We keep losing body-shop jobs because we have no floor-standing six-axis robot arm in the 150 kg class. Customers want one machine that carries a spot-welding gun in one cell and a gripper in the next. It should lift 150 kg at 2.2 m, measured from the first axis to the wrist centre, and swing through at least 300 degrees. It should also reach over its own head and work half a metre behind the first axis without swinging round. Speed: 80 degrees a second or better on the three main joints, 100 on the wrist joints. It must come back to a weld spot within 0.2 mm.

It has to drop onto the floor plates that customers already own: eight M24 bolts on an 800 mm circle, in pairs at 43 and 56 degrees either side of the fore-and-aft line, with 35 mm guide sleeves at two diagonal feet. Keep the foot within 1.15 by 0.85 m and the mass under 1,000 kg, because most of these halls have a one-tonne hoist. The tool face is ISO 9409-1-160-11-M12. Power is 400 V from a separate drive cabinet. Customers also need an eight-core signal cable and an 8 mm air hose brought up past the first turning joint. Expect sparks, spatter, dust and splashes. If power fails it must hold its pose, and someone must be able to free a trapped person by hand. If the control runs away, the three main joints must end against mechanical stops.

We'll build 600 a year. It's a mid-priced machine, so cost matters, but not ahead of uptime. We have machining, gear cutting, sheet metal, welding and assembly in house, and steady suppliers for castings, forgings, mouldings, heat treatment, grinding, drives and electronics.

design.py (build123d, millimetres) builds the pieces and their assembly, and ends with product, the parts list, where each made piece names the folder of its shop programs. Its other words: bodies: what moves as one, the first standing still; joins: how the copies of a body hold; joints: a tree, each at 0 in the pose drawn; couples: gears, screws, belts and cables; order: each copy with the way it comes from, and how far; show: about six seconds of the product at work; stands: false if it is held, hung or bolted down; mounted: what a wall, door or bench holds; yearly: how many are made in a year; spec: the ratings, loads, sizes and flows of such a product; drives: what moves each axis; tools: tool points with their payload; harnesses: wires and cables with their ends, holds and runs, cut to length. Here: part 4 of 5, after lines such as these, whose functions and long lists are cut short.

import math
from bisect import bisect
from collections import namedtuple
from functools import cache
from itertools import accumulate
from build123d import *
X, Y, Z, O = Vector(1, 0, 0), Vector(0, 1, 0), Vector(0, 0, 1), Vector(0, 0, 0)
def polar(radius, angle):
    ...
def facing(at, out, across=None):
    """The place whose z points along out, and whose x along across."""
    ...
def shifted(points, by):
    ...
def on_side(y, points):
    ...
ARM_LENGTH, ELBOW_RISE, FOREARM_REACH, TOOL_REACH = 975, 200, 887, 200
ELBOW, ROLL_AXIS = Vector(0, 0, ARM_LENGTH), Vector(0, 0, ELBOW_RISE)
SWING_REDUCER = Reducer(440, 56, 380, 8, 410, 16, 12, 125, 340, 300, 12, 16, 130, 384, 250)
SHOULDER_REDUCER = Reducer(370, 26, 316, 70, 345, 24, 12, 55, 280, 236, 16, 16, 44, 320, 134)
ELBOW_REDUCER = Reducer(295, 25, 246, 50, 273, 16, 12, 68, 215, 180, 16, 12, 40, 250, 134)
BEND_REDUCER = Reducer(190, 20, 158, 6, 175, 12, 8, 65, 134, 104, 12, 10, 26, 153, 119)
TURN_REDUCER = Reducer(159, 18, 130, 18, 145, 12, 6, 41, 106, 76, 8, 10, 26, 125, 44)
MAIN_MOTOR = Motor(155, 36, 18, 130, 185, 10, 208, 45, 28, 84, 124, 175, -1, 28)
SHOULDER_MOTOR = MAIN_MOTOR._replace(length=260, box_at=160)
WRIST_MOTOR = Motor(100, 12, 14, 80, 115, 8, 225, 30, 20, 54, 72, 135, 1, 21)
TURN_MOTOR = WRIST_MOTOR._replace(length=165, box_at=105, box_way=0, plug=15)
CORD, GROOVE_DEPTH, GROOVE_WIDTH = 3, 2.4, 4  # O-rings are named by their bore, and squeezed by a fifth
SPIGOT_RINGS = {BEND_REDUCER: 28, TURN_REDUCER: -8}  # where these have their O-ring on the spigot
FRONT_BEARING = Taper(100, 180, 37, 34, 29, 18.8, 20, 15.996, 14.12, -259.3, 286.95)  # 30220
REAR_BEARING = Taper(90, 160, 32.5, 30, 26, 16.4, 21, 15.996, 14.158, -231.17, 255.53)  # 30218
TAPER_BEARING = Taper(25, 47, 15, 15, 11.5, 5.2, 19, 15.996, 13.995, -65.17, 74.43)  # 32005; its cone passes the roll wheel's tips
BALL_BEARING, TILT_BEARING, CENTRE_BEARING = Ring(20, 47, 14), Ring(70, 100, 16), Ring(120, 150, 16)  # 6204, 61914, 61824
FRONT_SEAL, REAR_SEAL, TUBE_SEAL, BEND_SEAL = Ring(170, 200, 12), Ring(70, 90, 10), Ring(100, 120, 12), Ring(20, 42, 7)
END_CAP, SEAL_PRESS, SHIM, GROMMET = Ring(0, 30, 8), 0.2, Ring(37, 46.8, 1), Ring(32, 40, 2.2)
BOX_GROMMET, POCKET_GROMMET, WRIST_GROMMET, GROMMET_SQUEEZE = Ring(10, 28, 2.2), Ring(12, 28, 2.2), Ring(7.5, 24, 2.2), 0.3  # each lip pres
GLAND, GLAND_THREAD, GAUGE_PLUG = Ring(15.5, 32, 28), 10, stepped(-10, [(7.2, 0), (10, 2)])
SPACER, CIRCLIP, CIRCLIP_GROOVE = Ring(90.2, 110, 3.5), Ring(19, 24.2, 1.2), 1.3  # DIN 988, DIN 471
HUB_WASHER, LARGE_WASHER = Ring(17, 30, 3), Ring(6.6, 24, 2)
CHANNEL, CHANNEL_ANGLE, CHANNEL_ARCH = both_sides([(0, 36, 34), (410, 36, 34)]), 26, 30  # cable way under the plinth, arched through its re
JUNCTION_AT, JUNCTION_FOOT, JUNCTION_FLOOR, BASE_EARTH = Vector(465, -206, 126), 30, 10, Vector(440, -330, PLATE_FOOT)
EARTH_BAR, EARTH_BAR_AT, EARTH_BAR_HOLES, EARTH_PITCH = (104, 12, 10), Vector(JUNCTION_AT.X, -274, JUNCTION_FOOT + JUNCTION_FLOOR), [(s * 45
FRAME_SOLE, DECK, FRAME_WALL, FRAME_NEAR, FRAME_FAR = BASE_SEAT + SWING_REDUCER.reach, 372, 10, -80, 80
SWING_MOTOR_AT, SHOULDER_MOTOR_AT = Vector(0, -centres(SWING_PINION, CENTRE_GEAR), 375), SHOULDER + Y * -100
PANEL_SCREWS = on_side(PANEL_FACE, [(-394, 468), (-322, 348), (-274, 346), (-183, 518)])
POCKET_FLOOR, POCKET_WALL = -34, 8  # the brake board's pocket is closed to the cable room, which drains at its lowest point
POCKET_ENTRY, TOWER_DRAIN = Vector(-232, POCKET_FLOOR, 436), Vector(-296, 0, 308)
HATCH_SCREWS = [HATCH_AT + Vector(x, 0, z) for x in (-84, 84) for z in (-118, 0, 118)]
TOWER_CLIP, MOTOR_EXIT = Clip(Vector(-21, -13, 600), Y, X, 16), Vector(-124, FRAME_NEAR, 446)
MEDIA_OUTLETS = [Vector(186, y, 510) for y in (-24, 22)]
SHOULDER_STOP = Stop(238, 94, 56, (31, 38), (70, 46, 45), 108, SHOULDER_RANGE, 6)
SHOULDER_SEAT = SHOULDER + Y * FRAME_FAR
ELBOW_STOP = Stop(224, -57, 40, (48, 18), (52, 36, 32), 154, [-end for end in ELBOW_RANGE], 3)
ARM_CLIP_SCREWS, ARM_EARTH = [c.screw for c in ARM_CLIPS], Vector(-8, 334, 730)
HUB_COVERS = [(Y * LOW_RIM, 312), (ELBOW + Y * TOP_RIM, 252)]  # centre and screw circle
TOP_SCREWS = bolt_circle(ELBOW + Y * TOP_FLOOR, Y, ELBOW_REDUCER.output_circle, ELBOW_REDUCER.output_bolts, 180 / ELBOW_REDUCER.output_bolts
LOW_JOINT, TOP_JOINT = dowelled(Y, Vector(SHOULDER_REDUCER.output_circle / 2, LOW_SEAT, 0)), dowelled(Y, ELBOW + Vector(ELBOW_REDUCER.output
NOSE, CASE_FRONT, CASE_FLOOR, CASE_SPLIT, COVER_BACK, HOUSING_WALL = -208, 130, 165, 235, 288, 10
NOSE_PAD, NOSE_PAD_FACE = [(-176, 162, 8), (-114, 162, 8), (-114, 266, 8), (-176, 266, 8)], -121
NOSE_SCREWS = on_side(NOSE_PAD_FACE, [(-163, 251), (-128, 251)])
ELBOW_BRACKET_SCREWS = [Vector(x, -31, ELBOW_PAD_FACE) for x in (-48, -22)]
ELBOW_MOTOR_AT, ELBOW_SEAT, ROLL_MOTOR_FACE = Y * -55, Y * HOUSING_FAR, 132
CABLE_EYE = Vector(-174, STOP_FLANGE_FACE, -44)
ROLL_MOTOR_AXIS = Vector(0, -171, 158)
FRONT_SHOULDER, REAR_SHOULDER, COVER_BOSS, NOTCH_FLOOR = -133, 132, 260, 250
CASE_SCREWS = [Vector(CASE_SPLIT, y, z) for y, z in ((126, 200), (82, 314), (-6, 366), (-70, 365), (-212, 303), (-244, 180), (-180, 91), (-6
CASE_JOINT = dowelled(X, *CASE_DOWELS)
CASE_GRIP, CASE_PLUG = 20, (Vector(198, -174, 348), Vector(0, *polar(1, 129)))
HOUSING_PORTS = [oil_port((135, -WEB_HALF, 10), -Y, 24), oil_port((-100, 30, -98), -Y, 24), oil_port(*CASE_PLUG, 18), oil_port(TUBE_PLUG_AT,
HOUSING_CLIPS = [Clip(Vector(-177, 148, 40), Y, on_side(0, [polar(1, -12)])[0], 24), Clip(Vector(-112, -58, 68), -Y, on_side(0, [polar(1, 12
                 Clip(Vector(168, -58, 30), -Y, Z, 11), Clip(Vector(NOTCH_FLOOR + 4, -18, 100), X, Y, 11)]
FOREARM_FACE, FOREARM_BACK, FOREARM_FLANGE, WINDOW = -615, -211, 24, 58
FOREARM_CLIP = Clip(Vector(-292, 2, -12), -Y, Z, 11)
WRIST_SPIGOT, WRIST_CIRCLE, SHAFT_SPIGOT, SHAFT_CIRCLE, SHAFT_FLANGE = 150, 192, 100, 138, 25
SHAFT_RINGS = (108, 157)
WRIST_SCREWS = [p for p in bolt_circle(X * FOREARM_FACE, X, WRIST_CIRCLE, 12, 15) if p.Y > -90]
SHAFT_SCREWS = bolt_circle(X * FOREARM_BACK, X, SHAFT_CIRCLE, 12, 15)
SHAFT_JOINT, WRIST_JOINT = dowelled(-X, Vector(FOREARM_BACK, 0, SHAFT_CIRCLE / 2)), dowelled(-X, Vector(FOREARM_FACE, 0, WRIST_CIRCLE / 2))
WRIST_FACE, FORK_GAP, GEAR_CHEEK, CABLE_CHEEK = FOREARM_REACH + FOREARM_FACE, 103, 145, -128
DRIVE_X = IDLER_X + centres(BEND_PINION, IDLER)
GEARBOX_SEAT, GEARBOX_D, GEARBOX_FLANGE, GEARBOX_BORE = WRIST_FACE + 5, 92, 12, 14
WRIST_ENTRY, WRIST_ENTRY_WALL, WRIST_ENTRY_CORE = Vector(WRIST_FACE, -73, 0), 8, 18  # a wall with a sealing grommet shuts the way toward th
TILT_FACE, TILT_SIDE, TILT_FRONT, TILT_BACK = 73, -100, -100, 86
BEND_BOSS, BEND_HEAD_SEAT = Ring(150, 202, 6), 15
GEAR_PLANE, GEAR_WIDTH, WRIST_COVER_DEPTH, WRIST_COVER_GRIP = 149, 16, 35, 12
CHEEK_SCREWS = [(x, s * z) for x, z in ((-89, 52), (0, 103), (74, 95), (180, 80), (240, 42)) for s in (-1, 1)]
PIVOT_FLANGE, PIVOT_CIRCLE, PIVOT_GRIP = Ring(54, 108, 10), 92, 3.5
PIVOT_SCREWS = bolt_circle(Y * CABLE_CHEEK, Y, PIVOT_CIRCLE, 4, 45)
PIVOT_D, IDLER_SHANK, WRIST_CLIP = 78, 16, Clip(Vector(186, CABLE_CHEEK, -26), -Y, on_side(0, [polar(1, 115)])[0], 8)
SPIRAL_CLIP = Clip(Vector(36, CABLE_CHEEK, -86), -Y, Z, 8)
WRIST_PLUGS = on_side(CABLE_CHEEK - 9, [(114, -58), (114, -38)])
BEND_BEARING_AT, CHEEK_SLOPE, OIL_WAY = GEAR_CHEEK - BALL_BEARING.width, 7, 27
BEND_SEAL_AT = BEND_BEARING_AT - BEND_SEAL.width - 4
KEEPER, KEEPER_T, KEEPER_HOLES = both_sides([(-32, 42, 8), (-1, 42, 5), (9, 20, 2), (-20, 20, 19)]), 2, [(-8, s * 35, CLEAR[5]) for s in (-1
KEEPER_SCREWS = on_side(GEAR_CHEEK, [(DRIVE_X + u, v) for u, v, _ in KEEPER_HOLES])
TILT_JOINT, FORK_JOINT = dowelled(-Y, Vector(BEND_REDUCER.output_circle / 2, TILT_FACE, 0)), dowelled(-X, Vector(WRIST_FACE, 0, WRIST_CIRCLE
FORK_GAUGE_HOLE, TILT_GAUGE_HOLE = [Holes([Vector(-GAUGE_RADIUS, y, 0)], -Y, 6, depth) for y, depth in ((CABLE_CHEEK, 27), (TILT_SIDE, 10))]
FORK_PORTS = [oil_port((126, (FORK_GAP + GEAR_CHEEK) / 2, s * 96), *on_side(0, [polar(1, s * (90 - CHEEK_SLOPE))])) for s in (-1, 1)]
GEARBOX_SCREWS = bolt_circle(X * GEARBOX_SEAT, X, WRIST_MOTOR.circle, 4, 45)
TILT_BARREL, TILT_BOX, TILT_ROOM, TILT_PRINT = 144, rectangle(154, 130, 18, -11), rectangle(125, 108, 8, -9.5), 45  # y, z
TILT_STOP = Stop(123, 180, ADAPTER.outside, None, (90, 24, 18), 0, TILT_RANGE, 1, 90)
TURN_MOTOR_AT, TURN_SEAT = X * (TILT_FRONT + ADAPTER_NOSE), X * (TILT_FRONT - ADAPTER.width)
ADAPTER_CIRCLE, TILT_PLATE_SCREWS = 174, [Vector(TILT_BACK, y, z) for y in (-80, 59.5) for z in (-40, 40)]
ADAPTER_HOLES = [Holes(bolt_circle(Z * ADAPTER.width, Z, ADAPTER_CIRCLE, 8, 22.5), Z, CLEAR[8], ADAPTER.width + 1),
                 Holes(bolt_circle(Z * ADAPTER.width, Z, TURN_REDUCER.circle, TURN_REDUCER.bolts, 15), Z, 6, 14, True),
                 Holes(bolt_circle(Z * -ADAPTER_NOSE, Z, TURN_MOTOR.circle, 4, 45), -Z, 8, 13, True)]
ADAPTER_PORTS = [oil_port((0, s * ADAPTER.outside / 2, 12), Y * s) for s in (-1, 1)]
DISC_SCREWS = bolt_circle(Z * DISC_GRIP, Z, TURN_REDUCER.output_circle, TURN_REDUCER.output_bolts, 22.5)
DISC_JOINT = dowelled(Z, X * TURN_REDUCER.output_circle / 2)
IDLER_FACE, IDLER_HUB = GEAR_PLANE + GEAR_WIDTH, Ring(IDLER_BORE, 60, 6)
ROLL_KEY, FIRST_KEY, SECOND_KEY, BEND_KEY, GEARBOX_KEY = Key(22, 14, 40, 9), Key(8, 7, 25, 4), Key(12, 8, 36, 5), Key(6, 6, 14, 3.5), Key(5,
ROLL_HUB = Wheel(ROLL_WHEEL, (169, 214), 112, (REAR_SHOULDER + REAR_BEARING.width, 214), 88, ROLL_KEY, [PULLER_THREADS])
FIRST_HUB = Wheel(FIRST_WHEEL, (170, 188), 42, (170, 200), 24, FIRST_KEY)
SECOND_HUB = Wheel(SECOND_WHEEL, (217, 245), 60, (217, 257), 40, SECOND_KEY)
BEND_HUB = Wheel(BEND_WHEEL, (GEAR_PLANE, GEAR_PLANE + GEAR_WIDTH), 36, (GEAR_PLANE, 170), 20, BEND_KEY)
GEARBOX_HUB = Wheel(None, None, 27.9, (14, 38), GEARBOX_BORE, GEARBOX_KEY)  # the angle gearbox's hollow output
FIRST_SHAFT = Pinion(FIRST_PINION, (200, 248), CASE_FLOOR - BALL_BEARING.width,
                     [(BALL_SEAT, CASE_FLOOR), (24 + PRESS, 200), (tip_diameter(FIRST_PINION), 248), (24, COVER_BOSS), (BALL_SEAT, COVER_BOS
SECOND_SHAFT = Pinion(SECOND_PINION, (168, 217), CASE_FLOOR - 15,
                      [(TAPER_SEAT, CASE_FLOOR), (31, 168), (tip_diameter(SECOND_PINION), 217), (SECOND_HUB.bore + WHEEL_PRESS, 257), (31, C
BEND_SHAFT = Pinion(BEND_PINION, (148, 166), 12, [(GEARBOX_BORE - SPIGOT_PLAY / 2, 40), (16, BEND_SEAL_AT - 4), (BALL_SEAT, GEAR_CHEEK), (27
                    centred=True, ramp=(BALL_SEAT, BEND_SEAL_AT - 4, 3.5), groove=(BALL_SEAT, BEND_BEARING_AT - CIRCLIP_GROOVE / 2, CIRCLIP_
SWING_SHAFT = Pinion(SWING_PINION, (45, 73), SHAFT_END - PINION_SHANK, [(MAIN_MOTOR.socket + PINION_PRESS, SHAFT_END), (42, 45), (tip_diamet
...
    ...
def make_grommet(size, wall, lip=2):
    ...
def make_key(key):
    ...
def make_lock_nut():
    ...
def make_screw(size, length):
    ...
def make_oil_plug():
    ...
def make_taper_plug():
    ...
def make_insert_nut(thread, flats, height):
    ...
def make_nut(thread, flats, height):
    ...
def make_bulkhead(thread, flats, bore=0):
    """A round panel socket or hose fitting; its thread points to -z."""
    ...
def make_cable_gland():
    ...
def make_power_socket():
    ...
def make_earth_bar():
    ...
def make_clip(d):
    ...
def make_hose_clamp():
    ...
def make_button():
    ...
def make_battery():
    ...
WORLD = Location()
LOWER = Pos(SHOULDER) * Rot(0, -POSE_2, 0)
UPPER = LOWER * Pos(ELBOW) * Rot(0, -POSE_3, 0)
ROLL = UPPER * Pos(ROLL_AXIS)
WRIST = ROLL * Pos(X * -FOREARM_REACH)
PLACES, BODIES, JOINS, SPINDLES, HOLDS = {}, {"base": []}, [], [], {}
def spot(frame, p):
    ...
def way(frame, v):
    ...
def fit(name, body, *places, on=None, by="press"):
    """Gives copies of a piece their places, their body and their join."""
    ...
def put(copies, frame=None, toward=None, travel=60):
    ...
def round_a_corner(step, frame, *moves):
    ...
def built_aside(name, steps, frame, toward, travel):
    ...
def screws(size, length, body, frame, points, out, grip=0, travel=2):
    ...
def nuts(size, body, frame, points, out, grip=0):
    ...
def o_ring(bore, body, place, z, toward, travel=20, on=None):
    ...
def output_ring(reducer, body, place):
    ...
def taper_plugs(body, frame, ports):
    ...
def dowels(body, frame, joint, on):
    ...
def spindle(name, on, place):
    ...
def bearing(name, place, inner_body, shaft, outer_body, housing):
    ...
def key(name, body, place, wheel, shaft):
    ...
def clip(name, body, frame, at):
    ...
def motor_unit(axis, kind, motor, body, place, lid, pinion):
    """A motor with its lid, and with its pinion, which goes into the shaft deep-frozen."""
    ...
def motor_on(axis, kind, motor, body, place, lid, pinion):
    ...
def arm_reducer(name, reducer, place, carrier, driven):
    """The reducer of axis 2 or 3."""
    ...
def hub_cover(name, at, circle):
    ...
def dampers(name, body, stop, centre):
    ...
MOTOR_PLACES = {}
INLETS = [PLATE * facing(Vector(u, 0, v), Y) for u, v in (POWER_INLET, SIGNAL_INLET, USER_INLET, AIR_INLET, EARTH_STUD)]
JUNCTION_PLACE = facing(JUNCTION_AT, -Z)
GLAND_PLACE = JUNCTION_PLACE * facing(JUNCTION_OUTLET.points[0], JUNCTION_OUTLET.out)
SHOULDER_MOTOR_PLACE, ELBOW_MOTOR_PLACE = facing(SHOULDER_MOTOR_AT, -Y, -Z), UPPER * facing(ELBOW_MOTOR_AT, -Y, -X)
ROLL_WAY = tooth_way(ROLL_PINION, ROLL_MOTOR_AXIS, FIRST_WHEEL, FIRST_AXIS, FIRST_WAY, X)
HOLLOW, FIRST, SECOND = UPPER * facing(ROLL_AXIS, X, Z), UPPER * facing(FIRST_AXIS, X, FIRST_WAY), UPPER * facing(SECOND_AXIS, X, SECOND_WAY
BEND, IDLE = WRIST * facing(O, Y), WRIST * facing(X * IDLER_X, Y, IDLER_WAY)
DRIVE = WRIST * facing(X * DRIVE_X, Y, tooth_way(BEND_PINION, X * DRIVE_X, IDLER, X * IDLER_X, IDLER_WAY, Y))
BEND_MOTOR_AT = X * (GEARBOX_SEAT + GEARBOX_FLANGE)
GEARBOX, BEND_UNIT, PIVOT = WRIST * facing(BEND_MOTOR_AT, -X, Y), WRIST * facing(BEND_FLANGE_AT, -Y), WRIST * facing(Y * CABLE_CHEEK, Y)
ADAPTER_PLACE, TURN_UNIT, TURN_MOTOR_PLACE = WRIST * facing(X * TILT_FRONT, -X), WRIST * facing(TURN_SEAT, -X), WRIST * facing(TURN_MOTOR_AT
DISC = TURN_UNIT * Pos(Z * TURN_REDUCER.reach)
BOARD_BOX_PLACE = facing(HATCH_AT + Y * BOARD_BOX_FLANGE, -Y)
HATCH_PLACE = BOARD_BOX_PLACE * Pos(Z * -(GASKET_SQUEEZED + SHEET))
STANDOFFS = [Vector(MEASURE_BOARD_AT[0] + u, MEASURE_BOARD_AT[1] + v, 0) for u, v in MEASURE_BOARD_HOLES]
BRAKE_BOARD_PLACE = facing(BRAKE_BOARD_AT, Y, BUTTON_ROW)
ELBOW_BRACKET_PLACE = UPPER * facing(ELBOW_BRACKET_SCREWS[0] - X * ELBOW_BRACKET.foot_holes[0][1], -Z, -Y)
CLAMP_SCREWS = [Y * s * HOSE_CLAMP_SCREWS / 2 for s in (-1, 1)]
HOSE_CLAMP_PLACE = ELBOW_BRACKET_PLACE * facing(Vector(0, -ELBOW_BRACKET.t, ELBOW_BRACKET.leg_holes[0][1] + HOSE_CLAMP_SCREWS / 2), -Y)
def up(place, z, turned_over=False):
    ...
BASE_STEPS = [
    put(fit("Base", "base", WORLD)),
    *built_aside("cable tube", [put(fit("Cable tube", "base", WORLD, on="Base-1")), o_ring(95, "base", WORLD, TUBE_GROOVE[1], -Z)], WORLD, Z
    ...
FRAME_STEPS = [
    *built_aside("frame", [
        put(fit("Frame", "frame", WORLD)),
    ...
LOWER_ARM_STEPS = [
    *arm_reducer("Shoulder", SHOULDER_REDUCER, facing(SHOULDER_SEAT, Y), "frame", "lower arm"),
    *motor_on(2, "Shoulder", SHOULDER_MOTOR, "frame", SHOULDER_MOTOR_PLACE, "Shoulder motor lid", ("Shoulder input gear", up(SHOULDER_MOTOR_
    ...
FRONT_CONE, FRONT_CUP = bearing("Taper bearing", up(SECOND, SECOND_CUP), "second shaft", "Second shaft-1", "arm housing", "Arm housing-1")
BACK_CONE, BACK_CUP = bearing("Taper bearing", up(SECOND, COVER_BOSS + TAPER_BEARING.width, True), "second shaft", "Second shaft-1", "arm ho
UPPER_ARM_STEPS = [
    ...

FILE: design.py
    *built_aside("forearm", [put(fit("Forearm", "forearm", ROLL)), dowels("forearm", ROLL, WRIST_JOINT, "Forearm-1"),
                             *[o_ring(bore, "forearm", HOLLOW, FOREARM_BACK - GROOVE_DEPTH / 2, Z) for bore in SHAFT_RINGS],
                             *built_aside("hollow shaft", [put(fit("Hollow shaft", "forearm", HOLLOW)), dowels("forearm", ROLL, SHAFT_JOINT, "Hollow shaft-1"),
                                                           put(fit("Liner nose", "forearm", up(HOLLOW, HOLLOW_START, True), on="Hollow shaft-1"), UPPER, -X, 30),
                                                           put(fit("Shaft liner", "forearm", up(HOLLOW, LINER_AT), on="Liner nose-1"), UPPER, X, 470),
                                                           put(fit("Liner mouth", "forearm", up(HOLLOW, HOLLOW_END), on="Hollow shaft-1"), UPPER, X, 30)], UPPER, X, 70),
                             screws(12, 45, "forearm", ROLL, SHAFT_SCREWS, X, SHAFT_FLANGE), *clip("forearm", "forearm", ROLL, FOREARM_CLIP)], UPPER, -X, 470),
    put(fit("Preload spacer", "forearm", up(HOLLOW, SPACER_AT)), UPPER, X, 130),  # ground to give the bearings 0.05 of preload with the lock nut tight
    put(bearing("Rear bearing", up(HOLLOW, REAR_SHOULDER), "forearm", "Hollow shaft-1", "arm housing", "Arm housing-1"), UPPER, X, 130),
    put([FRONT_CUP], UPPER, X, 110),
    round_a_corner(key("Roll key", "forearm", HOLLOW, ROLL_HUB, "Hollow shaft-1"), HOLLOW, X * 20, Z * 100),
    put(fit("Roll wheel", "forearm", HOLLOW, on="Hollow shaft-1"), UPPER, X, 100),
    put(fit("Lock nut", "forearm", up(HOLLOW, ROLL_HUB.hub[1])), UPPER, X, 50),
    *built_aside("first shaft", [
        put(fit("First shaft", "first shaft", FIRST)), key("First key", "first shaft", FIRST, FIRST_HUB, "First shaft-1"),
        put(fit("First wheel", "first shaft", FIRST, on="First shaft-1"), FIRST, -Z, 70),
        put(bearing("Ball bearing", up(FIRST, FIRST_SHAFT.start), "first shaft", "First shaft-1", "arm housing", "Arm housing-1"), FIRST, -Z, 20)], UPPER, X, 110),
    *built_aside("second shaft", [
        put(fit("Second shaft", "second shaft", SECOND)), key("Second key", "second shaft", SECOND, SECOND_HUB, "Second shaft-1"),
        put(fit("Second wheel", "second shaft", SECOND, on="Second shaft-1"), SECOND, Z, 70),
        put([FRONT_CONE], SECOND, -Z, 20), put([BACK_CONE], SECOND, Z, 20)], UPPER, X, 130),
    put(bearing("Ball bearing", up(FIRST, COVER_BOSS), "first shaft", "First shaft-1", "arm housing", "Gear cover-1"), FIRST, Z, 20),
    dowels("arm housing", UPPER, CASE_JOINT, "Arm housing-1"),
    *built_aside("gear cover", [put(fit("Gear cover", "arm housing", UPPER)),
                                put(fit("Shim", "arm housing", up(SECOND, COVER_BOSS + TAPER_BEARING.width)), UPPER, -X, 50),  # picked to preload the second shaft
                                put([BACK_CUP], UPPER, -X, 50),
                                put(fit("Rear seal", "arm housing", up(HOLLOW, CASE_SPLIT + REAR_SEAL.width, True), on="Gear cover-1"), UPPER, -X, 20)], UPPER, X, 60),
    screws(8, 35, "arm housing", UPPER, CASE_SCREWS, X, CASE_GRIP),
    *motor_on(4, "Wrist", WRIST_MOTOR, "arm housing", UPPER * facing(ROLL_MOTOR_AXIS + X * ROLL_MOTOR_FACE, -X, -Z), "Wrist motor lid",
              ("Roll pinion", UPPER * facing(ROLL_MOTOR_AXIS + X * ROLL_MOTOR_FACE, X, ROLL_WAY))),
    *taper_plugs("arm housing", UPPER, HOUSING_PORTS),
    *arm_reducer("Elbow", ELBOW_REDUCER, UPPER * facing(ELBOW_SEAT, Y), "arm housing", "lower arm"), dowels("lower arm", LOWER, TOP_JOINT, "Elbow reducer output-1"),
    *[step for name, at in zip(("elbow", "side", "rear", "notch"), HOUSING_CLIPS) for step in clip(name, "arm housing", UPPER, at)],
    *motor_on(3, "Main", MAIN_MOTOR, "arm housing", ELBOW_MOTOR_PLACE, "Main motor lid", ("Elbow input gear", up(ELBOW_MOTOR_PLACE, 0, True))),
    *dampers("Elbow damper", "arm housing", ELBOW_STOP, O),
    put(fit("Arm bracket", "arm housing", UPPER * Pos(0, NOSE_PAD_FACE, NOSE_SCREWS[0].Z + ARM_BRACKET.leg_holes[0][1]) * Rot(0, 180, 0)), UPPER, -Y, 20),
    screws(6, 16, "arm housing", UPPER, NOSE_SCREWS, -Y, ARM_BRACKET.t),
    put(fit("Elbow bracket", "arm housing", ELBOW_BRACKET_PLACE), UPPER, -Z, 20), screws(6, 12, "arm housing", UPPER, ELBOW_BRACKET_SCREWS, -Z, ELBOW_BRACKET.t),
    put(fit("Hose clamp", "arm housing", HOSE_CLAMP_PLACE), HOSE_CLAMP_PLACE, Z, 40),
    screws(6, 45, "arm housing", HOSE_CLAMP_PLACE, CLAMP_SCREWS, Z, HOSE_CLAMP[2]), nuts(6, "arm housing", HOSE_CLAMP_PLACE, CLAMP_SCREWS, -Z, ELBOW_BRACKET.t)]
TILT_STEPS = [
    put(fit("Tilt housing", "tilt", WRIST)),
    *built_aside("turn drive", [
        put(fit("Motor flange", "tilt", ADAPTER_PLACE)), *taper_plugs("tilt", ADAPTER_PLACE, ADAPTER_PORTS),
        *built_aside("turn reducer", [put(fit("Turn reducer case", "tilt", TURN_UNIT) + fit("Turn reducer output", "tool", TURN_UNIT)), output_ring(TURN_REDUCER, "tool", TURN_UNIT),
                                      o_ring(TURN_REDUCER.case_ring, "tilt", TURN_UNIT, SPIGOT_RINGS[TURN_REDUCER], -Z)], WRIST, -X, 70),
        screws(6, 30, "tilt", TURN_UNIT, case_bolts(TURN_REDUCER), Z, TURN_REDUCER.flange),
        *motor_on(6, "Turn", TURN_MOTOR, "tilt", TURN_MOTOR_PLACE, "Wrist motor lid", ("Turn input gear", up(TURN_MOTOR_PLACE, 0, True)))], WRIST, -X, 200),
    screws(8, 50, "tilt", ADAPTER_PLACE, ADAPTER_HOLES[0].points, Z),
    dowels("tool", DISC, DISC_JOINT, "Turn reducer output-1"), put(fit("Tool disc", "tool", DISC), WRIST, -X, 20), screws(10, 20, "tool", DISC, DISC_SCREWS, Z),
    put(fit("End cap", "tool", up(DISC, 6), on="Tool disc-1"), WRIST, -X, 30),
    put(fit("Tilt gasket", "tilt", WRIST * facing(X * TILT_BACK, X)), WRIST, X, 20),
    put(fit("Tilt plate", "tilt", WRIST * facing(X * (TILT_BACK + GASKET_SQUEEZED), X)), WRIST, X, 20), screws(5, 16, "tilt", WRIST, TILT_PLATE_SCREWS, X, GASKET_SQUEEZED + SHEET),
    put(bearing("Tilt bearing", up(BEND, TILT_SIDE), "forearm", "Pivot-1", "tilt", "Tilt housing-1"), WRIST, -Y, 30)]
WRIST_STEPS = [
    put(fit("Wrist fork", "forearm", WRIST)),
    *dampers("Wrist damper", "forearm", TILT_STOP, X * -FOREARM_REACH),
    *built_aside("tilt", TILT_STEPS, WRIST, -X, 230),
    *built_aside("bend reducer", [put(fit("Bend reducer case", "forearm", BEND_UNIT) + fit("Bend reducer output", "tilt", BEND_UNIT) + fit("Bend input shaft", "bend input", BEND)),
                                  dowels("tilt", WRIST, TILT_JOINT, "Bend reducer output-1"),
                                  output_ring(BEND_REDUCER, "tilt", BEND_UNIT), o_ring(BEND_REDUCER.case_ring, "forearm", BEND_UNIT, SPIGOT_RINGS[BEND_REDUCER], Z, 50)], WRIST, Y, 90),
    screws(8, 40, "forearm", BEND_UNIT, case_bolts(BEND_REDUCER), -Z), screws(10, 70, "tilt", BEND_UNIT, output_bolts(BEND_REDUCER, BEND_HEAD_SEAT), -Z),
    put(fit("Pivot", "forearm", PIVOT), WRIST, -Y, 50), screws(6, 16, "forearm", WRIST, PIVOT_SCREWS, -Y, PIVOT_GRIP),
    put(fit("Angle gearbox case", "forearm", GEARBOX) + fit("Angle gearbox output", "bend shaft", DRIVE), WRIST, X, 110),
    *built_aside("motor 5", motor_unit(5, "Wrist", WRIST_MOTOR, "forearm", WRIST * facing(BEND_MOTOR_AT, X, -Y), "Wrist motor lid", ("Angle gearbox input", GEARBOX)), WRIST, X, 70),
    screws(8, 45, "forearm", WRIST, GEARBOX_SCREWS, X, GEARBOX_FLANGE + WRIST_MOTOR.flange),
    put(fit("Bend seal", "forearm", up(DRIVE, BEND_SEAL_AT), on="Wrist fork-1"), WRIST, Y, 40),
    *built_aside("bend shaft", [put(fit("Bend pinion", "bend shaft", DRIVE)),
                                put(bearing("Ball bearing", up(DRIVE, BEND_BEARING_AT), "bend shaft", "Bend pinion-1", "forearm", "Wrist fork-1"), WRIST, -Y, 140),
                                put(fit("Circlip", "bend shaft", up(DRIVE, BEND_BEARING_AT - CIRCLIP.width), on="Bend pinion-1", by="snap"), WRIST, -Y, 140),
                                key("Gearbox key", "bend shaft", DRIVE, GEARBOX_HUB, "Bend pinion-1")], WRIST, Y, 140),
    put(fit("Bearing keeper", "forearm", WRIST * facing(Vector(DRIVE_X, GEAR_CHEEK, 0), Y)), WRIST, -X, 45), screws(5, 12, "forearm", WRIST, KEEPER_SCREWS, Y, KEEPER_T),
    key("Bend key", "bend input", BEND, BEND_HUB, "Bend input shaft-1"),
    put(fit("Bend wheel", "bend input", BEND, on="Bend input shaft-1"), WRIST, Y, 30),
    put(fit("Idler pin", "forearm", IDLE), WRIST, Y, 40),
    *built_aside("idler", [put(fit("Idler", "idler", IDLE)),
                           put(bearing("Ball bearing", up(IDLE, GEAR_PLANE + 2), "forearm", "Idler pin-1", "idler", "Idler-1"), WRIST, Y, 30),
                           put(fit("Bore circlip", "idler", up(IDLE, IDLER_FACE), on="Idler-1", by="snap"), WRIST, Y, 20)], WRIST, Y, 30),
    put(fit("Large washer", "forearm", up(IDLE, GEAR_PLANE + GEAR_WIDTH)), WRIST, Y, 20), screws(6, 50, "forearm", IDLE, [Z * (GEAR_PLANE + GEAR_WIDTH)], Z, LARGE_WASHER.width),
    put(fit("Wrist cover", "forearm", up(BEND, GEAR_CHEEK)), WRIST, Y, 40), screws(6, 25, "forearm", WRIST, on_side(GEAR_CHEEK, CHEEK_SCREWS), Y, WRIST_COVER_GRIP),
    *taper_plugs("forearm", WRIST, FORK_PORTS),
    put(fit("Gauge plug", "forearm", WRIST * facing(FORK_GAUGE_HOLE.points[0], -Y), on="Wrist fork-1"), WRIST, -Y, 20),
    put(fit("Wrist grommet", "forearm", WRIST * facing(WRIST_ENTRY, X), on="Wrist fork-1", by="snap"), WRIST, X, 20),
    put(fit("Cable carrier", "tilt", TURN_MOTOR_PLACE * CARRIER_PLACE), WRIST, -Y, 105), screws(4, 10, "tilt", TURN_MOTOR_PLACE, CARRIER_SCREWS, X, CARRIER.t),
    *clip("wrist", "forearm", WRIST, WRIST_CLIP), *clip("spiral", "forearm", WRIST, SPIRAL_CLIP)]
ORDER = [
    *BASE_STEPS, *FRAME_STEPS, *LOWER_ARM_STEPS,
    *built_aside("upper arm", UPPER_ARM_STEPS, UPPER, -Y, 90), screws(12, 45, "lower arm", LOWER, TOP_SCREWS, Y), *hub_cover("Elbow cover", *HUB_COVERS[1]),
    *built_aside("wrist", WRIST_STEPS, WRIST, -X, 280),
    *[round_a_corner(screws(10, 50, "forearm", ROLL, [p for p in WRIST_SCREWS if p.Z * s > 0], X, FOREARM_FLANGE), ROLL, X * 52, Z * s * 120) for s in (1, -1)],
    put(fit("Wrist cover", "forearm", up(BEND, CABLE_CHEEK, True)), WRIST, -Y, 40), screws(6, 25, "forearm", WRIST, on_side(CABLE_CHEEK, CHEEK_SCREWS), -Y, WRIST_COVER_GRIP),
    put(fit("Notch cover", "arm housing", UPPER * facing(X * COVER_BACK, X)), UPPER, X, 20), screws(6, 12, "arm housing", UPPER, NOTCH_SCREWS, X, SHEET),
    put(fit("Junction gasket", "base", Pos(JUNCTION_AT)), WORLD, Z, 20), put(fit("Junction lid", "base", Pos(JUNCTION_AT + Z * GASKET_SQUEEZED)), WORLD, Z, 20),
    screws(5, 16, "base", JUNCTION_PLACE, JUNCTION_HOLES[0].points, -Z, GASKET_SQUEEZED + SHEET),
    put(fit("Board box", "frame", BOARD_BOX_PLACE), WORLD, Y, 70),
    put(fit("Box grommet", "frame", *[BOARD_BOX_PLACE * Pos(p) for p in BOX_ENTRIES.values()], on="Board box-1", by="snap"), WORLD, Y, 70),
    put(fit("Pocket grommet", "frame", facing(POCKET_ENTRY, -Y), on="Frame-1", by="snap"), WORLD, -Y, 60),
    *built_aside("hatch", [
        put(fit("Hatch", "frame", HATCH_PLACE)), put(fit("Hatch gasket", "frame", up(HATCH_PLACE, SHEET)), HATCH_PLACE, Z, 20),
        put(fit("Standoff", "frame", *[HATCH_PLACE * Pos(p + Z * SHEET) for p in STANDOFFS]) + fit("Battery", "frame", HATCH_PLACE * Pos(*BATTERY_AT, SHEET)), HATCH_PLACE, Z, 20),
        screws(3, 6, "frame", HATCH_PLACE, [*STANDOFFS, *shifted([X * -20, X * 20], Vector(BATTERY_AT))], -Z),
        put(fit("Measurement board", "frame", HATCH_PLACE * Pos(*MEASURE_BOARD_AT, SHEET + STANDOFF)), HATCH_PLACE, Z, 20),
        screws(3, 6, "frame", HATCH_PLACE, STANDOFFS, Z, SHEET + STANDOFF + BOARD_T)], WORLD, Y, 45),
    screws(6, 20, "frame", WORLD, HATCH_SCREWS, Y, BOARD_BOX_FLANGE + GASKET_SQUEEZED + SHEET),
    *built_aside("brake panel", [
        put(fit("Panel cover", "frame", WORLD)),
        *built_aside("brake board", [put(fit("Brake board", "frame", BRAKE_BOARD_PLACE)),
                                     put(fit("Brake button", "frame", *[facing(p + Y * (BRAKE_BOARD_Y - PANEL_TOP), -Y, BUTTON_ROW) for p in BUTTONS], on="Brake board-1", by="solder"), WORLD, -Y, 10)], WORLD, Y, 60),
        screws(3, 6, "frame", WORLD, BRAKE_BOARD_SCREWS, Y, BOARD_T),
        put(fit("Button membrane", "frame", facing(BUTTONS_AT, -Y, BUTTON_ROW)), WORLD, -Y, 15),
        put(fit("Button guard", "frame", facing(BUTTONS_AT - Y * MEMBRANE_SQUEEZED, -Y, BUTTON_ROW)) + fit("Service plug", "frame", facing(SERVICE_PLUG, -Y), on="Panel cover-1", by="snap"), WORLD, -Y, 15),
        screws(3, 8, "frame", WORLD, GUARD_SCREWS, -Y, MEMBRANE_SQUEEZED + SHEET)], WORLD, -Y, 45),
    screws(6, 20, "frame", WORLD, PANEL_SCREWS, -Y, PANEL_FLANGE)]
for gear_body, carrier, gear_place in (("centre gear", "frame", WORLD), ("first shaft", "arm housing", up(FIRST, 200, True)), ("second shaft", "arm housing", up(SECOND, 200, True)),
                                       ("bend shaft", "forearm", up(DRIVE, GEAR_CHEEK)), ("idler", "forearm", up(IDLE, GEAR_PLANE)), ("bend input", "forearm", up(BEND, GEAR_CHEEK))):
    spindle(gear_body, carrier, gear_place)
JOINS.append(["O-ring 67-1", "Lower arm-1", "press"])  # its squeeze holds the arm plug


def placed(name, piece):
    return [place * piece for place in PLACES[name]]


# ======== Wiring; the cabinet, with the fuses and the stop circuit of the guarded cell, is left out, so all ends at the connector plate
# Motors    0 to 400 V three-phase from the cabinet's six drives, which its stop circuit cuts; power socket 1 to 18
# PE        from the power socket's leading frame contact to the earth bar on the base; from there to the lower arm and the six motors,
#           which earth the other links on bare faces; a strap joins the connector plate to the base
# BRAKES    24 V, 4.3 A from the cabinet's brake contactor, power socket 19; the brake board feeds each brake through a diode
# RELEASE   24 V, 1 A from the cabinet's supply with a battery, power socket 20; each button lifts one brake; 0V on 21 and 22
# +24V      0.3 A for the measurement board, with its RS-422 link, on the signal socket; the board excites and reads the resolvers
# BAT       7.2 V from the backup battery to the measurement board
# Screens   end on GND at the measurement board, on the seventh pin of each cable
# USER, air for the user's dress pack; both lines end parked on the frame
# Potting   the backs of the signal and the user socket are potted in non-sag epoxy once they are soldered
# Twist     through axes 1 and 4 the wires have no sleeve: they lie loose and greased, with slack, and each twists by itself. Through axis 4
#           none is thicker than 2.4 mm. The user's cable and hose pass the tower's clamp by, and are held only behind their arch
MOTOR_MM2, MOTOR_AMPS, BRAKE_AMPS = (2.5, 4, 2.5, 1, 1, 1), (11, 21, 11, 5, 5, 3.5), (0.9, 0.9, 0.9, 0.5, 0.5, 0.5)
BRAKE_SUPPLY, BRAKE_OUTPUTS = ["BRAKES", "RELEASE", "0V", "0V"], [f"BRAKE{axis}" for axis in range(1, 7)] + ["0V"] * 6
SERIAL_LINK, CORE_COLOURS = ["+24V", "GND", "TXP", "TXN", "RXP", "RXN", "GND"], ("white", "brown", "green", "yellow", "grey", "pink", "blue", "red")
RESOLVER_SOCKETS = {"J3": (1, 2), "J4": (3, 4), "J6": (5, 6)}
PLUGS = {28: ("M23 6", "M23 12"), 21: ("M17 7", "M17 12"), 15: ("Mini-Fit 2x3", "Micro-Fit 2x4")}
RESOLVER_CABLE = {"kind": "6x0.08 screened twisted-pair robot cable", "d": 4.2}
RESOLVER_PAIR = {"kind": "2x0.08 screened twisted-pair robot cable", "d": 2.4}


def resolver_nets(axis):
    return ["EXC", "GND", f"SIN{axis}P", f"SIN{axis}N", f"COS{axis}P", f"COS{axis}N", "GND"]

def led(frame, *points):
    return [spot(frame, p) for p in points]


def breakout(frame, at, along):
    return {"at": spot(frame, at), "along": way(frame, along)}


def end_on(copy, by, place, at, out, **more):
    return {"on": copy, "by": by, "at": spot(place, at), "out": way(place, out), **more}


def motor_end(axis, socket):
    """Socket 0 is for power and brake, 1 for the resolver."""
    motor, place, stator = MOTOR_PLACES[axis]
    mouths, out = motor_sockets(motor)
    return end_on(stator, PLUGS[motor.plug][socket], place, mouths[socket], out, row=way(place, Y), keyed="coded inserts, and the branches' lengths")


def motor_wires(axis):
    size, plug = f"{MOTOR_MM2[axis - 1]} mm2 PTFE flex 600 V", f"motor {axis}"
    return [*[[f"{phase}{axis}", f"power.{3 * axis - 3 + pin}", f"{plug}.{pin}", f"{size} {colour}", MOTOR_AMPS[axis - 1]]
              for pin, phase, colour in ((1, "U", "brown"), (2, "V", "black"), (3, "W", "grey"))],
            ["PE", f"earth bar.{3 + axis}", f"{plug}.4", f"{size} green-yellow"],
            [BRAKE_OUTPUTS[axis - 1], f"brakes.{axis}", f"{plug}.5", "0.5 mm2 PTFE flex 600 V red", BRAKE_AMPS[axis - 1]],
            ["0V", f"brakes.{axis + 6}", f"{plug}.6", "0.5 mm2 PTFE flex 600 V blue", BRAKE_AMPS[axis - 1]]]


def cores(nets, amps, skip=0):
    """After the pairs, an odd last net is the screen's."""
    colours = [*CORE_COLOURS[:len(nets) // 2 * 2], "screen"]
    return [[net, str(skip + pin), str(pin), colours[pin - 1], amps] for pin, net in enumerate(nets, 1)]


def resolver_cables(socket):
    return [{**RESOLVER_CABLE, "from": socket, "to": f"resolver {axis}", "cores": cores(resolver_nets(axis), 0.05, 7 * k)} for k, axis in enumerate(RESOLVER_SOCKETS[socket])]


def resolver_pairs(start, axis, skip=0):
    return [{**RESOLVER_PAIR, "from": start, "to": f"resolver {axis}", "cores": cores(resolver_nets(axis), 0.05, skip)[first:last]} for first, last in ((0, 2), (2, 4), (4, 7))]


def board_end(socket):
    return {"board": "Measurement board-1", "ref": socket, "keyed": "each comes through its own grommet, in line with its socket"}


def into_box(socket):
    return led(BOARD_BOX_PLACE, BOX_ENTRIES[socket] + Z * 8, BOX_ENTRIES[socket] - Z * 12)


def wrist_plug(socket, toward, mates):
    """One half of the plug pairs under the wrist's cable-side cover."""
    return end_on("Wrist fork-1", PLUGS[TURN_MOTOR.plug][socket], WRIST, WRIST_PLUGS[socket], toward, row=way(WRIST, Z), mates=mates)


def braided(*via):
    return {"via": list(via), "cover": "braid"}


def sleeved(*via):
    """Wherever they can be reached the wires lie in a closed polyurethane sleeve, whose ends are potted."""
    return {"via": list(via), "cover": "sleeve"}


POWER_CONTACTS = {str(pin): spot(INLETS[0], (8 * (k // 3 - 3.5), 8 * (k % 3 - 1), -12)) for k, pin in enumerate([*range(1, 23), "PE"])}
MAIN_HARNESS = {
    "name": "Manipulator", "after": "@wrist",
    "ends": {"power": end_on("Power socket-1", "ferrule", INLETS[0], Z * -12, -Z, pins=POWER_CONTACTS), "signal": end_on("Signal socket-1", "solder", INLETS[1], Z * -12, -Z, pitch=2),
             "user in": end_on("User socket-1", "solder", INLETS[2], Z * -12, -Z, pitch=1.3), "air in": end_on("Air fitting-1", "fitting", INLETS[3], Z * -12, -Z),
             "arm earth": end_on(ARM_EARTH_SCREW["put"][0], "ring M6", LOWER, ARM_EARTH, X - Z, row=[0, 1, 0]),
             "user out": end_on("Parking socket-1", "M12 8", WORLD, MEDIA_OUTLETS[0] + X * 18, X, fitted_in_place=True), "air out": end_on("Blanking fitting-1", "fitting", WORLD, MEDIA_OUTLETS[1] + X * 18, X),
             "earth bar": end_on("Earth bar-1", "ferrule", Pos(EARTH_BAR_AT), (0, EARTH_BAR[1] / 2, EARTH_BAR[2] / 2), Y, row=[1, 0, 0], pitch=EARTH_PITCH),
             **{socket: board_end(socket) for socket in ("J1", "J4", "J6")},
             "brake supply": {"board": "Brake board-1", "ref": "J1"}, "brakes": {"board": "Brake board-1", "ref": "J2", "keyed": "the branch reaches only this socket"},
             **{f"motor {axis}": motor_end(axis, 0) for axis in range(1, 6)}, **{f"resolver {axis}": motor_end(axis, 1) for axis in range(3, 6)},
             "motor 6": wrist_plug(0, X, "Wrist.power"), "resolver 6": wrist_plug(1, X, "Wrist.signal")},
    "holds": {**{name: hold for name, hold in HOLDS.items() if name != "spiral"}, "pocket": breakout(WORLD, POCKET_ENTRY - Y * 14, Y),
              "gland": {"by": "Cable gland-1", **breakout(GLAND_PLACE, Z * (GLAND.width - GLAND_THREAD) / 2, Z)},
              "entry": {"by": "Wrist grommet-1", **breakout(WRIST, WRIST_ENTRY - X * WRIST_ENTRY_WALL / 2, X)},
              "low": breakout(WORLD, (-85, 20, 500), -Z), "fork": breakout(UPPER, (-178, 10, -30), -Y)},
    "runs": [["earth bar", 185, "gland"], ["power", 140, "gland"], sleeved("gland", 205, "tray", 150, *led(WORLD, (462, 185, 42)), "base", 145, "plinth"),
             ["signal", 240, *led(WORLD, (478, -45, 115)), "tray"], ["user in", 470, *led(WORLD, (450, -70, 185), (420, -60, 260), (430, 0, 170)), "tray"],
             ["air in", 500, *led(WORLD, (450, 35, 170), (425, -40, 245), (432, -80, 175), (445, -10, 105)), "tray"],
             ["plinth", 802, *led(WORLD, (*polar(100, CHANNEL_ANGLE + 4), 34), (-10, 0, 140), (-10, 0, 400)), "tower"],
             ["plinth", 1110, *led(WORLD, (*polar(110, CHANNEL_ANGLE - 8), 38), (14, -12, 140), (18, -14, 400), (28, -20, 640), (75, -10, 760)), "media"],
             ["media", 290, *led(WORLD, (290, -20, 595), (310, -24, 545)), "user out"], ["media", 345, *led(WORLD, (300, 16, 585), (310, 22, 525)), "air out"],
             ["tower", 325, *led(WORLD, (5, -20, 665), (55, -48, 630), (52, -30, 560)), *into_box("J1"), "J1"],
             sleeved("tower", 385, *led(WORLD, (5, -28, 668), (62, -55, 620), (62, -42, 530)), *into_box("J6"), "J6"),
             ["tower", 395, *led(WORLD, (5, -25, 665), (30, -55, 615), (40, -45, 495)), *into_box("J4"), "J4"],
             sleeved("tower", 260, *led(WORLD, (-42, 0, 655), (-85, 10, 595)), "low"),
             braided("low", 290, *led(WORLD, (-120, 30, 430), (-200, 25, 430), POCKET_ENTRY + Y * 18), "pocket"), ["pocket", 65, "brake supply"], ["pocket", 65, "brakes"],
             sleeved("low", 255, *led(WORLD, MOTOR_EXIT + Vector(6, 5, -8), (-105, -140, 420)), "motor 1"),
             sleeved("low", 425, *led(WORLD, MOTOR_EXIT + Vector(-6, 5, 8), (-150, -125, 490), (-200, -130, 560), (-270, -135, 582)), "motor 2"),
             sleeved("tower", 480, *led(WORLD, (45, 6, 680), (100, 0, 600), (115, 0, 480), (175, -5, 440)), "frame"),
             {"via": ["frame", 1490, *led(WORLD, (330, 170, 430), (310, 320, 520), (160, 340, 700), (75, 350, 900)), "arm back"], "cover": "conduit 19"},
             ["arm back", 110, "arm earth"], sleeved("arm back", 345, *led(LOWER, (50, 325, 728), (22, 255, 755), (45, 190, 775)), "arm front"),
             {"via": ["arm front", 810, *led(LOWER * Pos(ELBOW), *on_side(163, [polar(168, a) for a in range(0, 200, 45)])), "elbow"], "cover": "conduit 17"},
             sleeved("elbow", 220, *led(UPPER, CABLE_EYE + Y * 8), "fork"),
             sleeved("fork", 195, *led(UPPER, (-140, -75, 0)), "motor 3"), ["fork", 190, *led(UPPER, (-140, -75, -20)), "resolver 3"],
             sleeved("fork", 280, *led(UPPER, (-175, -120, 40)), "motor 4"), ["fork", 295, *led(UPPER, (-175, -110, 40)), "resolver 4"],
             sleeved("fork", 190, *led(UPPER, (-180, -62, 30)), "side", 310, *led(UPPER, (0, -68, 102), (85, -70, 80)), "rear",
                     170, *led(UPPER, (230, -52, 38), (260, -14, 58)), "notch"),
             ["notch", 665, *led(ROLL, (266, 0, -30), (200, 0, 0), (-200, 0, 0)), "forearm"],
             sleeved("forearm", 125, "motor 5"), sleeved("forearm", 125, "resolver 5"),
             sleeved("forearm", 370, *led(ROLL, (-345, -45, 25), (-380, -56, 32), (-490, -56, 32), (-560, -68, 8)), "entry", 130, *led(WRIST, (226, -95, 0), (210, -133, -3)), "wrist"),
             ["wrist", 76, "motor 6"], ["wrist", 66, "resolver 6"]],
    "wires": [*[wire for axis in range(1, 7) for wire in motor_wires(axis)], ["PE", "power.PE", "earth bar.1", "6 mm2 green-yellow"],
              ["PE", "earth bar.3", "arm earth.1", "2.5 mm2 PTFE flex 600 V green-yellow"],
              *[[net, f"power.{18 + pin}", f"brake supply.{pin}", f"0.75 mm2 PTFE flex 600 V {colour}", amps]
                for pin, (net, colour, amps) in enumerate(zip(BRAKE_SUPPLY, ("red", "orange", "blue", "blue"), (4.3, 1, 2.2, 2.2)), 1)]],
    "cables": [*resolver_cables("J4"), *resolver_pairs("J6", 5), *resolver_pairs("J6", 6, 7),
               {"kind": "6x0.14 screened twisted-pair robot cable", "d": 5, "from": "signal", "to": "J1", "cores": cores(SERIAL_LINK, 0.3)},
               {"kind": "8x0.25 screened robot cable, grey", "d": 7, "from": "user in", "to": "user out", "cores": cores([f"USER{k}" for k in range(1, 9)], 0.5)},
               {"kind": "PU hose 8x6, green", "d": 8, "from": "air in", "to": "air out"}]}
RESOLVER_HARNESS = {
    "name": "Resolvers 1 and 2", "after": "@wrist",
    "ends": {"J3": board_end("J3"), **{f"resolver {axis}": motor_end(axis, 1) for axis in (1, 2)}},
    "runs": [["J3", 335, *into_box("J3")[::-1], *led(WORLD, (-60, -25, 462), MOTOR_EXIT + Vector(9, 5, 7), (-100, -130, 430)), "resolver 1"],
             ["J3", 500, *into_box("J3")[::-1], *led(WORLD, (-65, -20, 445), MOTOR_EXIT + Vector(-9, 5, -7), (-155, -130, 490), (-200, -138, 555), (-260, -142, 580)), "resolver 2"]],
    "cables": resolver_cables("J3")}
EARTH_STRAP = {
    "name": "Earth strap", "after": BASE_EARTH_SCREW["put"][0],
    "ends": {"base": end_on(BASE_EARTH_SCREW["put"][0], "ring M6", WORLD, BASE_EARTH, X, row=[0, 0, 1]),
             "plate": end_on(EARTH_SCREW["put"][0], "ring M6", INLETS[4], Z * -SHEET, Y, row=[-1, 0, 0])},
    "runs": [["base", 165, *led(WORLD, (505, -330, 65)), "plate"]],
    "wires": [["PE", "base.1", "plate.1", "4 mm2 green-yellow"]]}
BATTERY_LEAD = {
    "name": "Battery lead", "after": "Measurement board-1",
    "ends": {"battery": end_on("Battery-1", "lead", HATCH_PLACE, (-BATTERY[0] / 2, BATTERY_AT[1], SHEET + 10), -X), "board": {"board": "Measurement board-1", "ref": "J2"}},
    "runs": [["battery", 85, *led(HATCH_PLACE, (-48, 55, 30)), "board"]],
    "wires": [["BAT", "battery.1", "board.1", "AWG24 red", 0.1], ["GND", "battery.2", "board.2", "AWG24 black", 0.1]]}
SPIRAL = [(12, -28), (48, -30), (68, 14), (40, 62), (-22, 72), (-72, 30), (-66, -34), (-20, -70)]  # x and z of the wires that wind and unwind with axis 5
SPIRAL_Y = CABLE_CHEEK - 19
WRIST_HARNESS = {
    "name": "Wrist", "after": HOLDS["spiral"]["by"],
    "ends": {"power": wrist_plug(0, -X, "Manipulator.motor 6"), "signal": wrist_plug(1, -X, "Manipulator.resolver 6"), "motor 6": motor_end(6, 0), "resolver 6": motor_end(6, 1)},
    "holds": {"spiral": HOLDS["spiral"], "carrier": {"tie": "Cable carrier-1", **breakout(WRIST, Y * SPIRAL_Y, Z)}},
    "runs": [["power", 70, "spiral"], ["signal", 83, "spiral"], ["carrier", 450, *led(WRIST, *on_side(SPIRAL_Y, SPIRAL[:-1]), *on_side(SPIRAL_Y + 8, SPIRAL[-1:])), "spiral"],
             *[[end, length, *led(WRIST, (6, -125, 20)), "carrier"] for end, length in (("motor 6", 93), ("resolver 6", 103))]],
    "wires": [[net, "power." + end.partition(".")[2], end, *rest] for net, _, end, *rest in motor_wires(6)],
    "cables": resolver_pairs("signal", 6)}
HARNESSES = [MAIN_HARNESS, RESOLVER_HARNESS, WRIST_HARNESS, EARTH_STRAP, BATTERY_LEAD]


if __name__ == "__main__":
    assembly = Compound(children=[
        *placed("Base", make_base()),  # Base
        *placed("Cable tube", make_cable_tube()),  # Cable tube
        *placed("O-ring 95", make_o_ring(95)),  # O-ring 95
        *placed("Stop pin", make_stop_pin()),  # Stop pin
        *placed("Large washer", make_washer(LARGE_WASHER)),  # Large washer
        *placed("Band post", make_band_post()),  # Band post
        *placed("Connector plate", make_connector_plate()),  # Connector plate
        *placed("Power socket", make_power_socket()),  # Power socket
        *placed("Signal socket", make_bulkhead(20, 26)),  # Signal socket
        *placed("User socket", make_bulkhead(12, 17)),  # User socket
        *placed("Air fitting", make_bulkhead(12, 19, 6)),  # Air fitting
        *placed("Junction box", make_junction_box()),  # Junction box
        *placed("Junction gasket", make_gasket(JUNCTION, JUNCTION_LID_HOLES, JUNCTION_OPENING)),  # Junction gasket
        *placed("Junction lid", make_junction_lid()),  # Junction lid
        *placed("Cable gland", make_cable_gland()),  # Cable gland
        *placed("Socket nut M20", make_nut(20, 24, 4)),  # Socket nut M20
        *placed("Socket nut M12", make_nut(12, 17, 5)),  # Socket nut M12
        *placed("Nut M6", make_insert_nut(6, 10, 5.2)),  # Nut M6
        *placed("Earth bar", make_earth_bar()),  # Earth bar
        *placed("Cable clip 22", make_clip(22)),  # Cable clip 22
        *placed("Cable clip 24", make_clip(24)),  # Cable clip 24
        *placed("Frame", make_frame()),  # Frame
        *placed("Tube seal", make_seal(TUBE_SEAL)),  # Tube seal
        *placed("Centre bearing inner ring", make_ball_ring(CENTRE_BEARING, outer=False)),  # Centre bearing inner ring
        *placed("Centre bearing outer ring", make_ball_ring(CENTRE_BEARING, outer=True)),  # Centre bearing outer ring
        *placed("O-ring 384", make_o_ring(384)),  # O-ring 384
        *placed("Swing reducer case", make_reducer_case(SWING_REDUCER)),  # Swing reducer case
        *placed("Swing reducer hub", make_reducer_output(SWING_REDUCER)),  # Swing reducer hub
        *placed("Swing centre gear", make_centre_gear()),  # Swing centre gear
        *placed("Taper plug", make_taper_plug()),  # Taper plug
        *placed("O-ring 250", make_o_ring(250)),  # O-ring 250
        *placed("Washer M16", make_washer(HUB_WASHER)),  # Washer M16
        *placed("Band", make_band()),  # Band
        *placed("Switch bracket", make_angle(SWITCH_BRACKET)),  # Switch bracket
        *placed("Stop block", make_stop_block()),  # Stop block
        *placed("Main motor stator", make_motor_stator(MAIN_MOTOR)),  # Main motor stator
        *placed("Main motor rotor", make_motor_rotor(MAIN_MOTOR)),  # Main motor rotor
        *placed("Main brake magnet", make_brake_magnet(MAIN_MOTOR)),  # Main brake magnet
        *placed("Main brake disc", make_brake_disc(MAIN_MOTOR)),  # Main brake disc
        *placed("Swing pinion", make_pinion(SWING_SHAFT)),  # Swing pinion
        *placed("Resolver stator", make_resolver_stator()),  # Resolver stator
        *placed("Resolver rotor", make_resolver_rotor()),  # Resolver rotor
        *placed("Main motor lid", make_motor_lid(MAIN_MOTOR)),  # Main motor lid
        *placed("O-ring 134", make_o_ring(134)),  # O-ring 134
        *placed("Oil plug", make_oil_plug()),  # Oil plug
        *placed("Grommet", make_grommet(GROMMET, FRAME_WALL, lip=4)),  # Grommet
        *placed("Parking socket", make_bulkhead(12, 17)),  # Parking socket
        *placed("Blanking fitting", make_bulkhead(12, 19)),  # Blanking fitting
        *placed("Cable clip 26", make_clip(26)),  # Cable clip 26
        *placed("Damper", make_damper(SHOULDER_STOP)),  # Damper
        *placed("O-ring 320", make_o_ring(320)),  # O-ring 320
        *placed("Shoulder reducer case", make_reducer_case(SHOULDER_REDUCER)),  # Shoulder reducer case
        *placed("Shoulder reducer output", make_reducer_output(SHOULDER_REDUCER)),  # Shoulder reducer output
        *placed("Shoulder motor stator", make_motor_stator(SHOULDER_MOTOR)),  # Shoulder motor stator
        *placed("Shoulder motor rotor", make_motor_rotor(SHOULDER_MOTOR)),  # Shoulder motor rotor
        *placed("Shoulder input gear", make_input_gear(SHOULDER_REDUCER, MAIN_MOTOR, (SHOULDER_SEAT - SHOULDER_MOTOR_AT).length)),  # Shoulder input gear
        *placed("Shoulder motor lid", make_motor_lid(MAIN_MOTOR)),  # Shoulder motor lid
        *placed("Lower arm", make_lower_arm()),  # Lower arm
        *placed("Shoulder cover", make_hub_cover(HUB_COVERS[0][1])),  # Shoulder cover
        *placed("Arm plug", make_arm_plug()),  # Arm plug
        *placed("O-ring 67", make_o_ring(67)),  # O-ring 67
        *placed("Cable clip 16", make_clip(16)),  # Cable clip 16
        *placed("Arm housing", make_arm_housing()),  # Arm housing
        *placed("Front bearing inner ring", make_taper_ring(FRONT_BEARING, outer=False)),  # Front bearing inner ring
        *placed("Front bearing outer ring", make_taper_ring(FRONT_BEARING, outer=True)),  # Front bearing outer ring
        *placed("Front seal", make_seal(FRONT_SEAL)),  # Front seal
        *placed("Forearm", make_forearm()),  # Forearm
        *placed("O-ring 108", make_o_ring(108)),  # O-ring 108
        *placed("O-ring 157", make_o_ring(157)),  # O-ring 157
        *placed("Hollow shaft", make_hollow_shaft()),  # Hollow shaft
        *placed("Liner mouth", make_turned(LINER_MOUTH)),  # Liner mouth
        *placed("Liner nose", make_turned(LINER_NOSE)),  # Liner nose
        *placed("Shaft liner", make_washer(LINER)),  # Shaft liner
        *placed("Cable clip 11", make_clip(11)),  # Cable clip 11
        *placed("Preload spacer", make_washer(SPACER)),  # Preload spacer
        *placed("Rear bearing inner ring", make_taper_ring(REAR_BEARING, outer=False)),  # Rear bearing inner ring
        *placed("Rear bearing outer ring", make_taper_ring(REAR_BEARING, outer=True)),  # Rear bearing outer ring
        *placed("Taper bearing inner ring", make_taper_ring(TAPER_BEARING, outer=False)),  # Taper bearing inner ring
        *placed("Taper bearing outer ring", make_taper_ring(TAPER_BEARING, outer=True)),  # Taper bearing outer ring
        *placed("Roll key", make_key(ROLL_KEY)),  # Roll key
        *placed("Roll wheel", make_wheel(ROLL_HUB)),  # Roll wheel
        *placed("Lock nut", make_lock_nut()),  # Lock nut
        *placed("First shaft", make_pinion(FIRST_SHAFT)),  # First shaft
        *placed("First key", make_key(FIRST_KEY)),  # First key
        *placed("First wheel", make_wheel(FIRST_HUB)),  # First wheel
        *placed("Ball bearing inner ring", make_ball_ring(BALL_BEARING, outer=False)),  # Ball bearing inner ring
        *placed("Ball bearing outer ring", make_ball_ring(BALL_BEARING, outer=True)),  # Ball bearing outer ring
        *placed("Second shaft", make_pinion(SECOND_SHAFT)),  # Second shaft
        *placed("Second key", make_key(SECOND_KEY)),  # Second key
        *placed("Second wheel", make_wheel(SECOND_HUB)),  # Second wheel
        *placed("Dowel", make_dowel()),  # Dowel
        *placed("Gear cover", make_gear_cover()),  # Gear cover
        *placed("Notch cover", make_notch_cover()),  # Notch cover
        *placed("Shim", make_washer(SHIM)),  # Shim
        *placed("Rear seal", make_seal(REAR_SEAL)),  # Rear seal
        *placed("Wrist motor stator", make_motor_stator(WRIST_MOTOR)),  # Wrist motor stator
        *placed("Wrist motor rotor", make_motor_rotor(WRIST_MOTOR)),  # Wrist motor rotor
        *placed("Wrist brake magnet", make_brake_magnet(WRIST_MOTOR)),  # Wrist brake magnet
        *placed("Wrist brake disc", make_brake_disc(WRIST_MOTOR)),  # Wrist brake disc
        *placed("Roll pinion", make_pinion(ROLL_SHAFT)),  # Roll pinion
        *placed("Wrist motor lid", make_motor_lid(WRIST_MOTOR)),  # Wrist motor lid
        *placed("Terminal cover", make_terminal_cover()),  # Terminal cover
        *placed("O-ring 84", make_o_ring(84)),  # O-ring 84
        *placed("Elbow reducer case", make_reducer_case(ELBOW_REDUCER)),  # Elbow reducer case
        *placed("Elbow reducer output", make_reducer_output(ELBOW_REDUCER)),  # Elbow reducer output
        *placed("Elbow input gear", make_input_gear(ELBOW_REDUCER, MAIN_MOTOR, (ELBOW_SEAT - ELBOW_MOTOR_AT).length)),  # Elbow input gear
        *placed("Elbow damper", make_damper(ELBOW_STOP)),  # Elbow damper
        *placed("Arm bracket", make_angle(ARM_BRACKET)),  # Arm bracket
        *placed("Elbow bracket", make_angle(ELBOW_BRACKET)),  # Elbow bracket
        *placed("Hose clamp", make_hose_clamp()),  # Hose clamp
        *placed("Tilt housing", make_tilt_housing()),  # Tilt housing
        *placed("Motor flange", make_motor_flange()),  # Motor flange
        *placed("Turn reducer case", make_reducer_case(TURN_REDUCER)),  # Turn reducer case
        *placed("Turn reducer output", make_reducer_output(TURN_REDUCER)),  # Turn reducer output
        *placed("O-ring 44", make_o_ring(44)),  # O-ring 44
        *placed("O-ring 125", make_o_ring(125)),  # O-ring 125
        *placed("Turn motor stator", make_motor_stator(TURN_MOTOR)),  # Turn motor stator
        *placed("Turn motor rotor", make_motor_rotor(TURN_MOTOR)),  # Turn motor rotor
        *placed("Turn input gear", make_input_gear(TURN_REDUCER, TURN_MOTOR, (TURN_SEAT - TURN_MOTOR_AT).length)),  # Turn input gear
        *placed("Tool disc", make_tool_disc()),  # Tool disc
        *placed("End cap", make_end_cap()),  # End cap
        *placed("Tilt plate", make_tilt_plate()),  # Tilt plate
        *placed("Tilt gasket", make_gasket(TILT_BOX, TILT_PLATE_HOLES, TILT_ROOM)),  # Tilt gasket
        *placed("Tilt bearing inner ring", make_ball_ring(TILT_BEARING, outer=False)),  # Tilt bearing inner ring
        *placed("Tilt bearing outer ring", make_ball_ring(TILT_BEARING, outer=True)),  # Tilt bearing outer ring
        *placed("Wrist fork", make_wrist_fork()),  # Wrist fork
        *placed("Wrist damper", make_damper(TILT_STOP)),  # Wrist damper
        *placed("Bend reducer case", make_reducer_case(BEND_REDUCER)),  # Bend reducer case
        *placed("Bend reducer output", make_reducer_output(BEND_REDUCER)),  # Bend reducer output
        *placed("Bend input shaft", make_bend_input()),  # Bend input shaft
        *placed("O-ring 119", make_o_ring(119)),  # O-ring 119
        *placed("O-ring 153", make_o_ring(153)),  # O-ring 153
        *placed("Pivot", make_pivot()),  # Pivot
        *placed("Angle gearbox case", make_angle_gearbox()),  # Angle gearbox case
        *placed("Angle gearbox output", make_angle_gearbox_output()),  # Angle gearbox output
        *placed("Angle gearbox input", make_angle_gearbox_input()),  # Angle gearbox input
        *placed("Bend seal", make_seal(BEND_SEAL)),  # Bend seal
        *placed("Bend pinion", make_pinion(BEND_SHAFT)),  # Bend pinion
        *placed("Circlip", make_circlip()),  # Circlip
        *placed("Bearing keeper", make_bearing_keeper()),  # Bearing keeper
        *placed("Gearbox key", make_key(GEARBOX_KEY)),  # Gearbox key
        *placed("Bend key", make_key(BEND_KEY)),  # Bend key
        *placed("Bend wheel", make_wheel(BEND_HUB)),  # Bend wheel
        *placed("Idler pin", make_idler_pin()),  # Idler pin
        *placed("Idler", make_idler()),  # Idler
        *placed("Bore circlip", make_bore_circlip()),  # Bore circlip
        *placed("Wrist cover", make_wrist_cover()),  # Wrist cover
        *placed("Gauge plug", make_turned(GAUGE_PLUG)),  # Gauge plug
        *placed("Wrist grommet", make_grommet(WRIST_GROMMET, WRIST_ENTRY_WALL)),  # Wrist grommet
        *placed("Cable clip 8", make_clip(8)),  # Cable clip 8
        *placed("Cable carrier", make_angle(CARRIER)),  # Cable carrier
        *placed("Elbow cover", make_hub_cover(HUB_COVERS[1][1])),  # Elbow cover
        *placed("Hatch", make_hatch()),  # Hatch
        *placed("Board box", make_board_box()),  # Board box
        *placed("Box grommet", make_grommet(BOX_GROMMET, BOARD_BOX_WALL)),  # Box grommet
        *placed("Pocket grommet", make_grommet(POCKET_GROMMET, POCKET_WALL)),  # Pocket grommet
        *placed("Hatch gasket", make_gasket(HATCH, GASKET_HOLES, GASKET_WINDOW)),  # Hatch gasket
        *placed("Standoff", make_nut(3, 5.5, STANDOFF)),  # Standoff
        *placed("Battery", make_battery()),  # Battery
        *placed("Measurement board", make_measurement_board()),  # Measurement board
        *placed("Panel cover", make_panel_cover()),  # Panel cover
        *placed("Brake board", make_brake_board()),  # Brake board
        *placed("Brake button", make_button()),  # Brake button
        *placed("Button membrane", make_button_membrane()),  # Button membrane
        *placed("Button guard", make_button_guard()),  # Button guard
        *placed("Service plug", make_service_plug()),  # Service plug
        *placed("Screw M3x6", make_screw(3, 6)),  # Screw M3x6
        *placed("Screw M3x8", make_screw(3, 8)),  # Screw M3x8
        *placed("Screw M4x10", make_screw(4, 10)),  # Screw M4x10
        *placed("Screw M4x16", make_screw(4, 16)),  # Screw M4x16
        *placed("Screw M5x12", make_screw(5, 12)),  # Screw M5x12
        *placed("Screw M5x16", make_screw(5, 16)),  # Screw M5x16
        *placed("Screw M6x12", make_screw(6, 12)),  # Screw M6x12
        *placed("Screw M6x16", make_screw(6, 16)),  # Screw M6x16
        *placed("Screw M6x20", make_screw(6, 20)),  # Screw M6x20
        *placed("Screw M6x25", make_screw(6, 25)),  # Screw M6x25
        *placed("Screw M6x30", make_screw(6, 30)),  # Screw M6x30
        *placed("Screw M6x45", make_screw(6, 45)),  # Screw M6x45
        *placed("Screw M6x50", make_screw(6, 50)),  # Screw M6x50
        *placed("Screw M8x16", make_screw(8, 16)),  # Screw M8x16
        *placed("Screw M8x25", make_screw(8, 25)),  # Screw M8x25
        *placed("Screw M8x30", make_screw(8, 30)),  # Screw M8x30
        *placed("Screw M8x35", make_screw(8, 35)),  # Screw M8x35
        *placed("Screw M8x40", make_screw(8, 40)),  # Screw M8x40
        *placed("Screw M8x45", make_screw(8, 45)),  # Screw M8x45
        *placed("Screw M8x50", make_screw(8, 50)),  # Screw M8x50
        *placed("Screw M10x20", make_screw(10, 20)),  # Screw M10x20
        *placed("Screw M10x30", make_screw(10, 30)),  # Screw M10x30
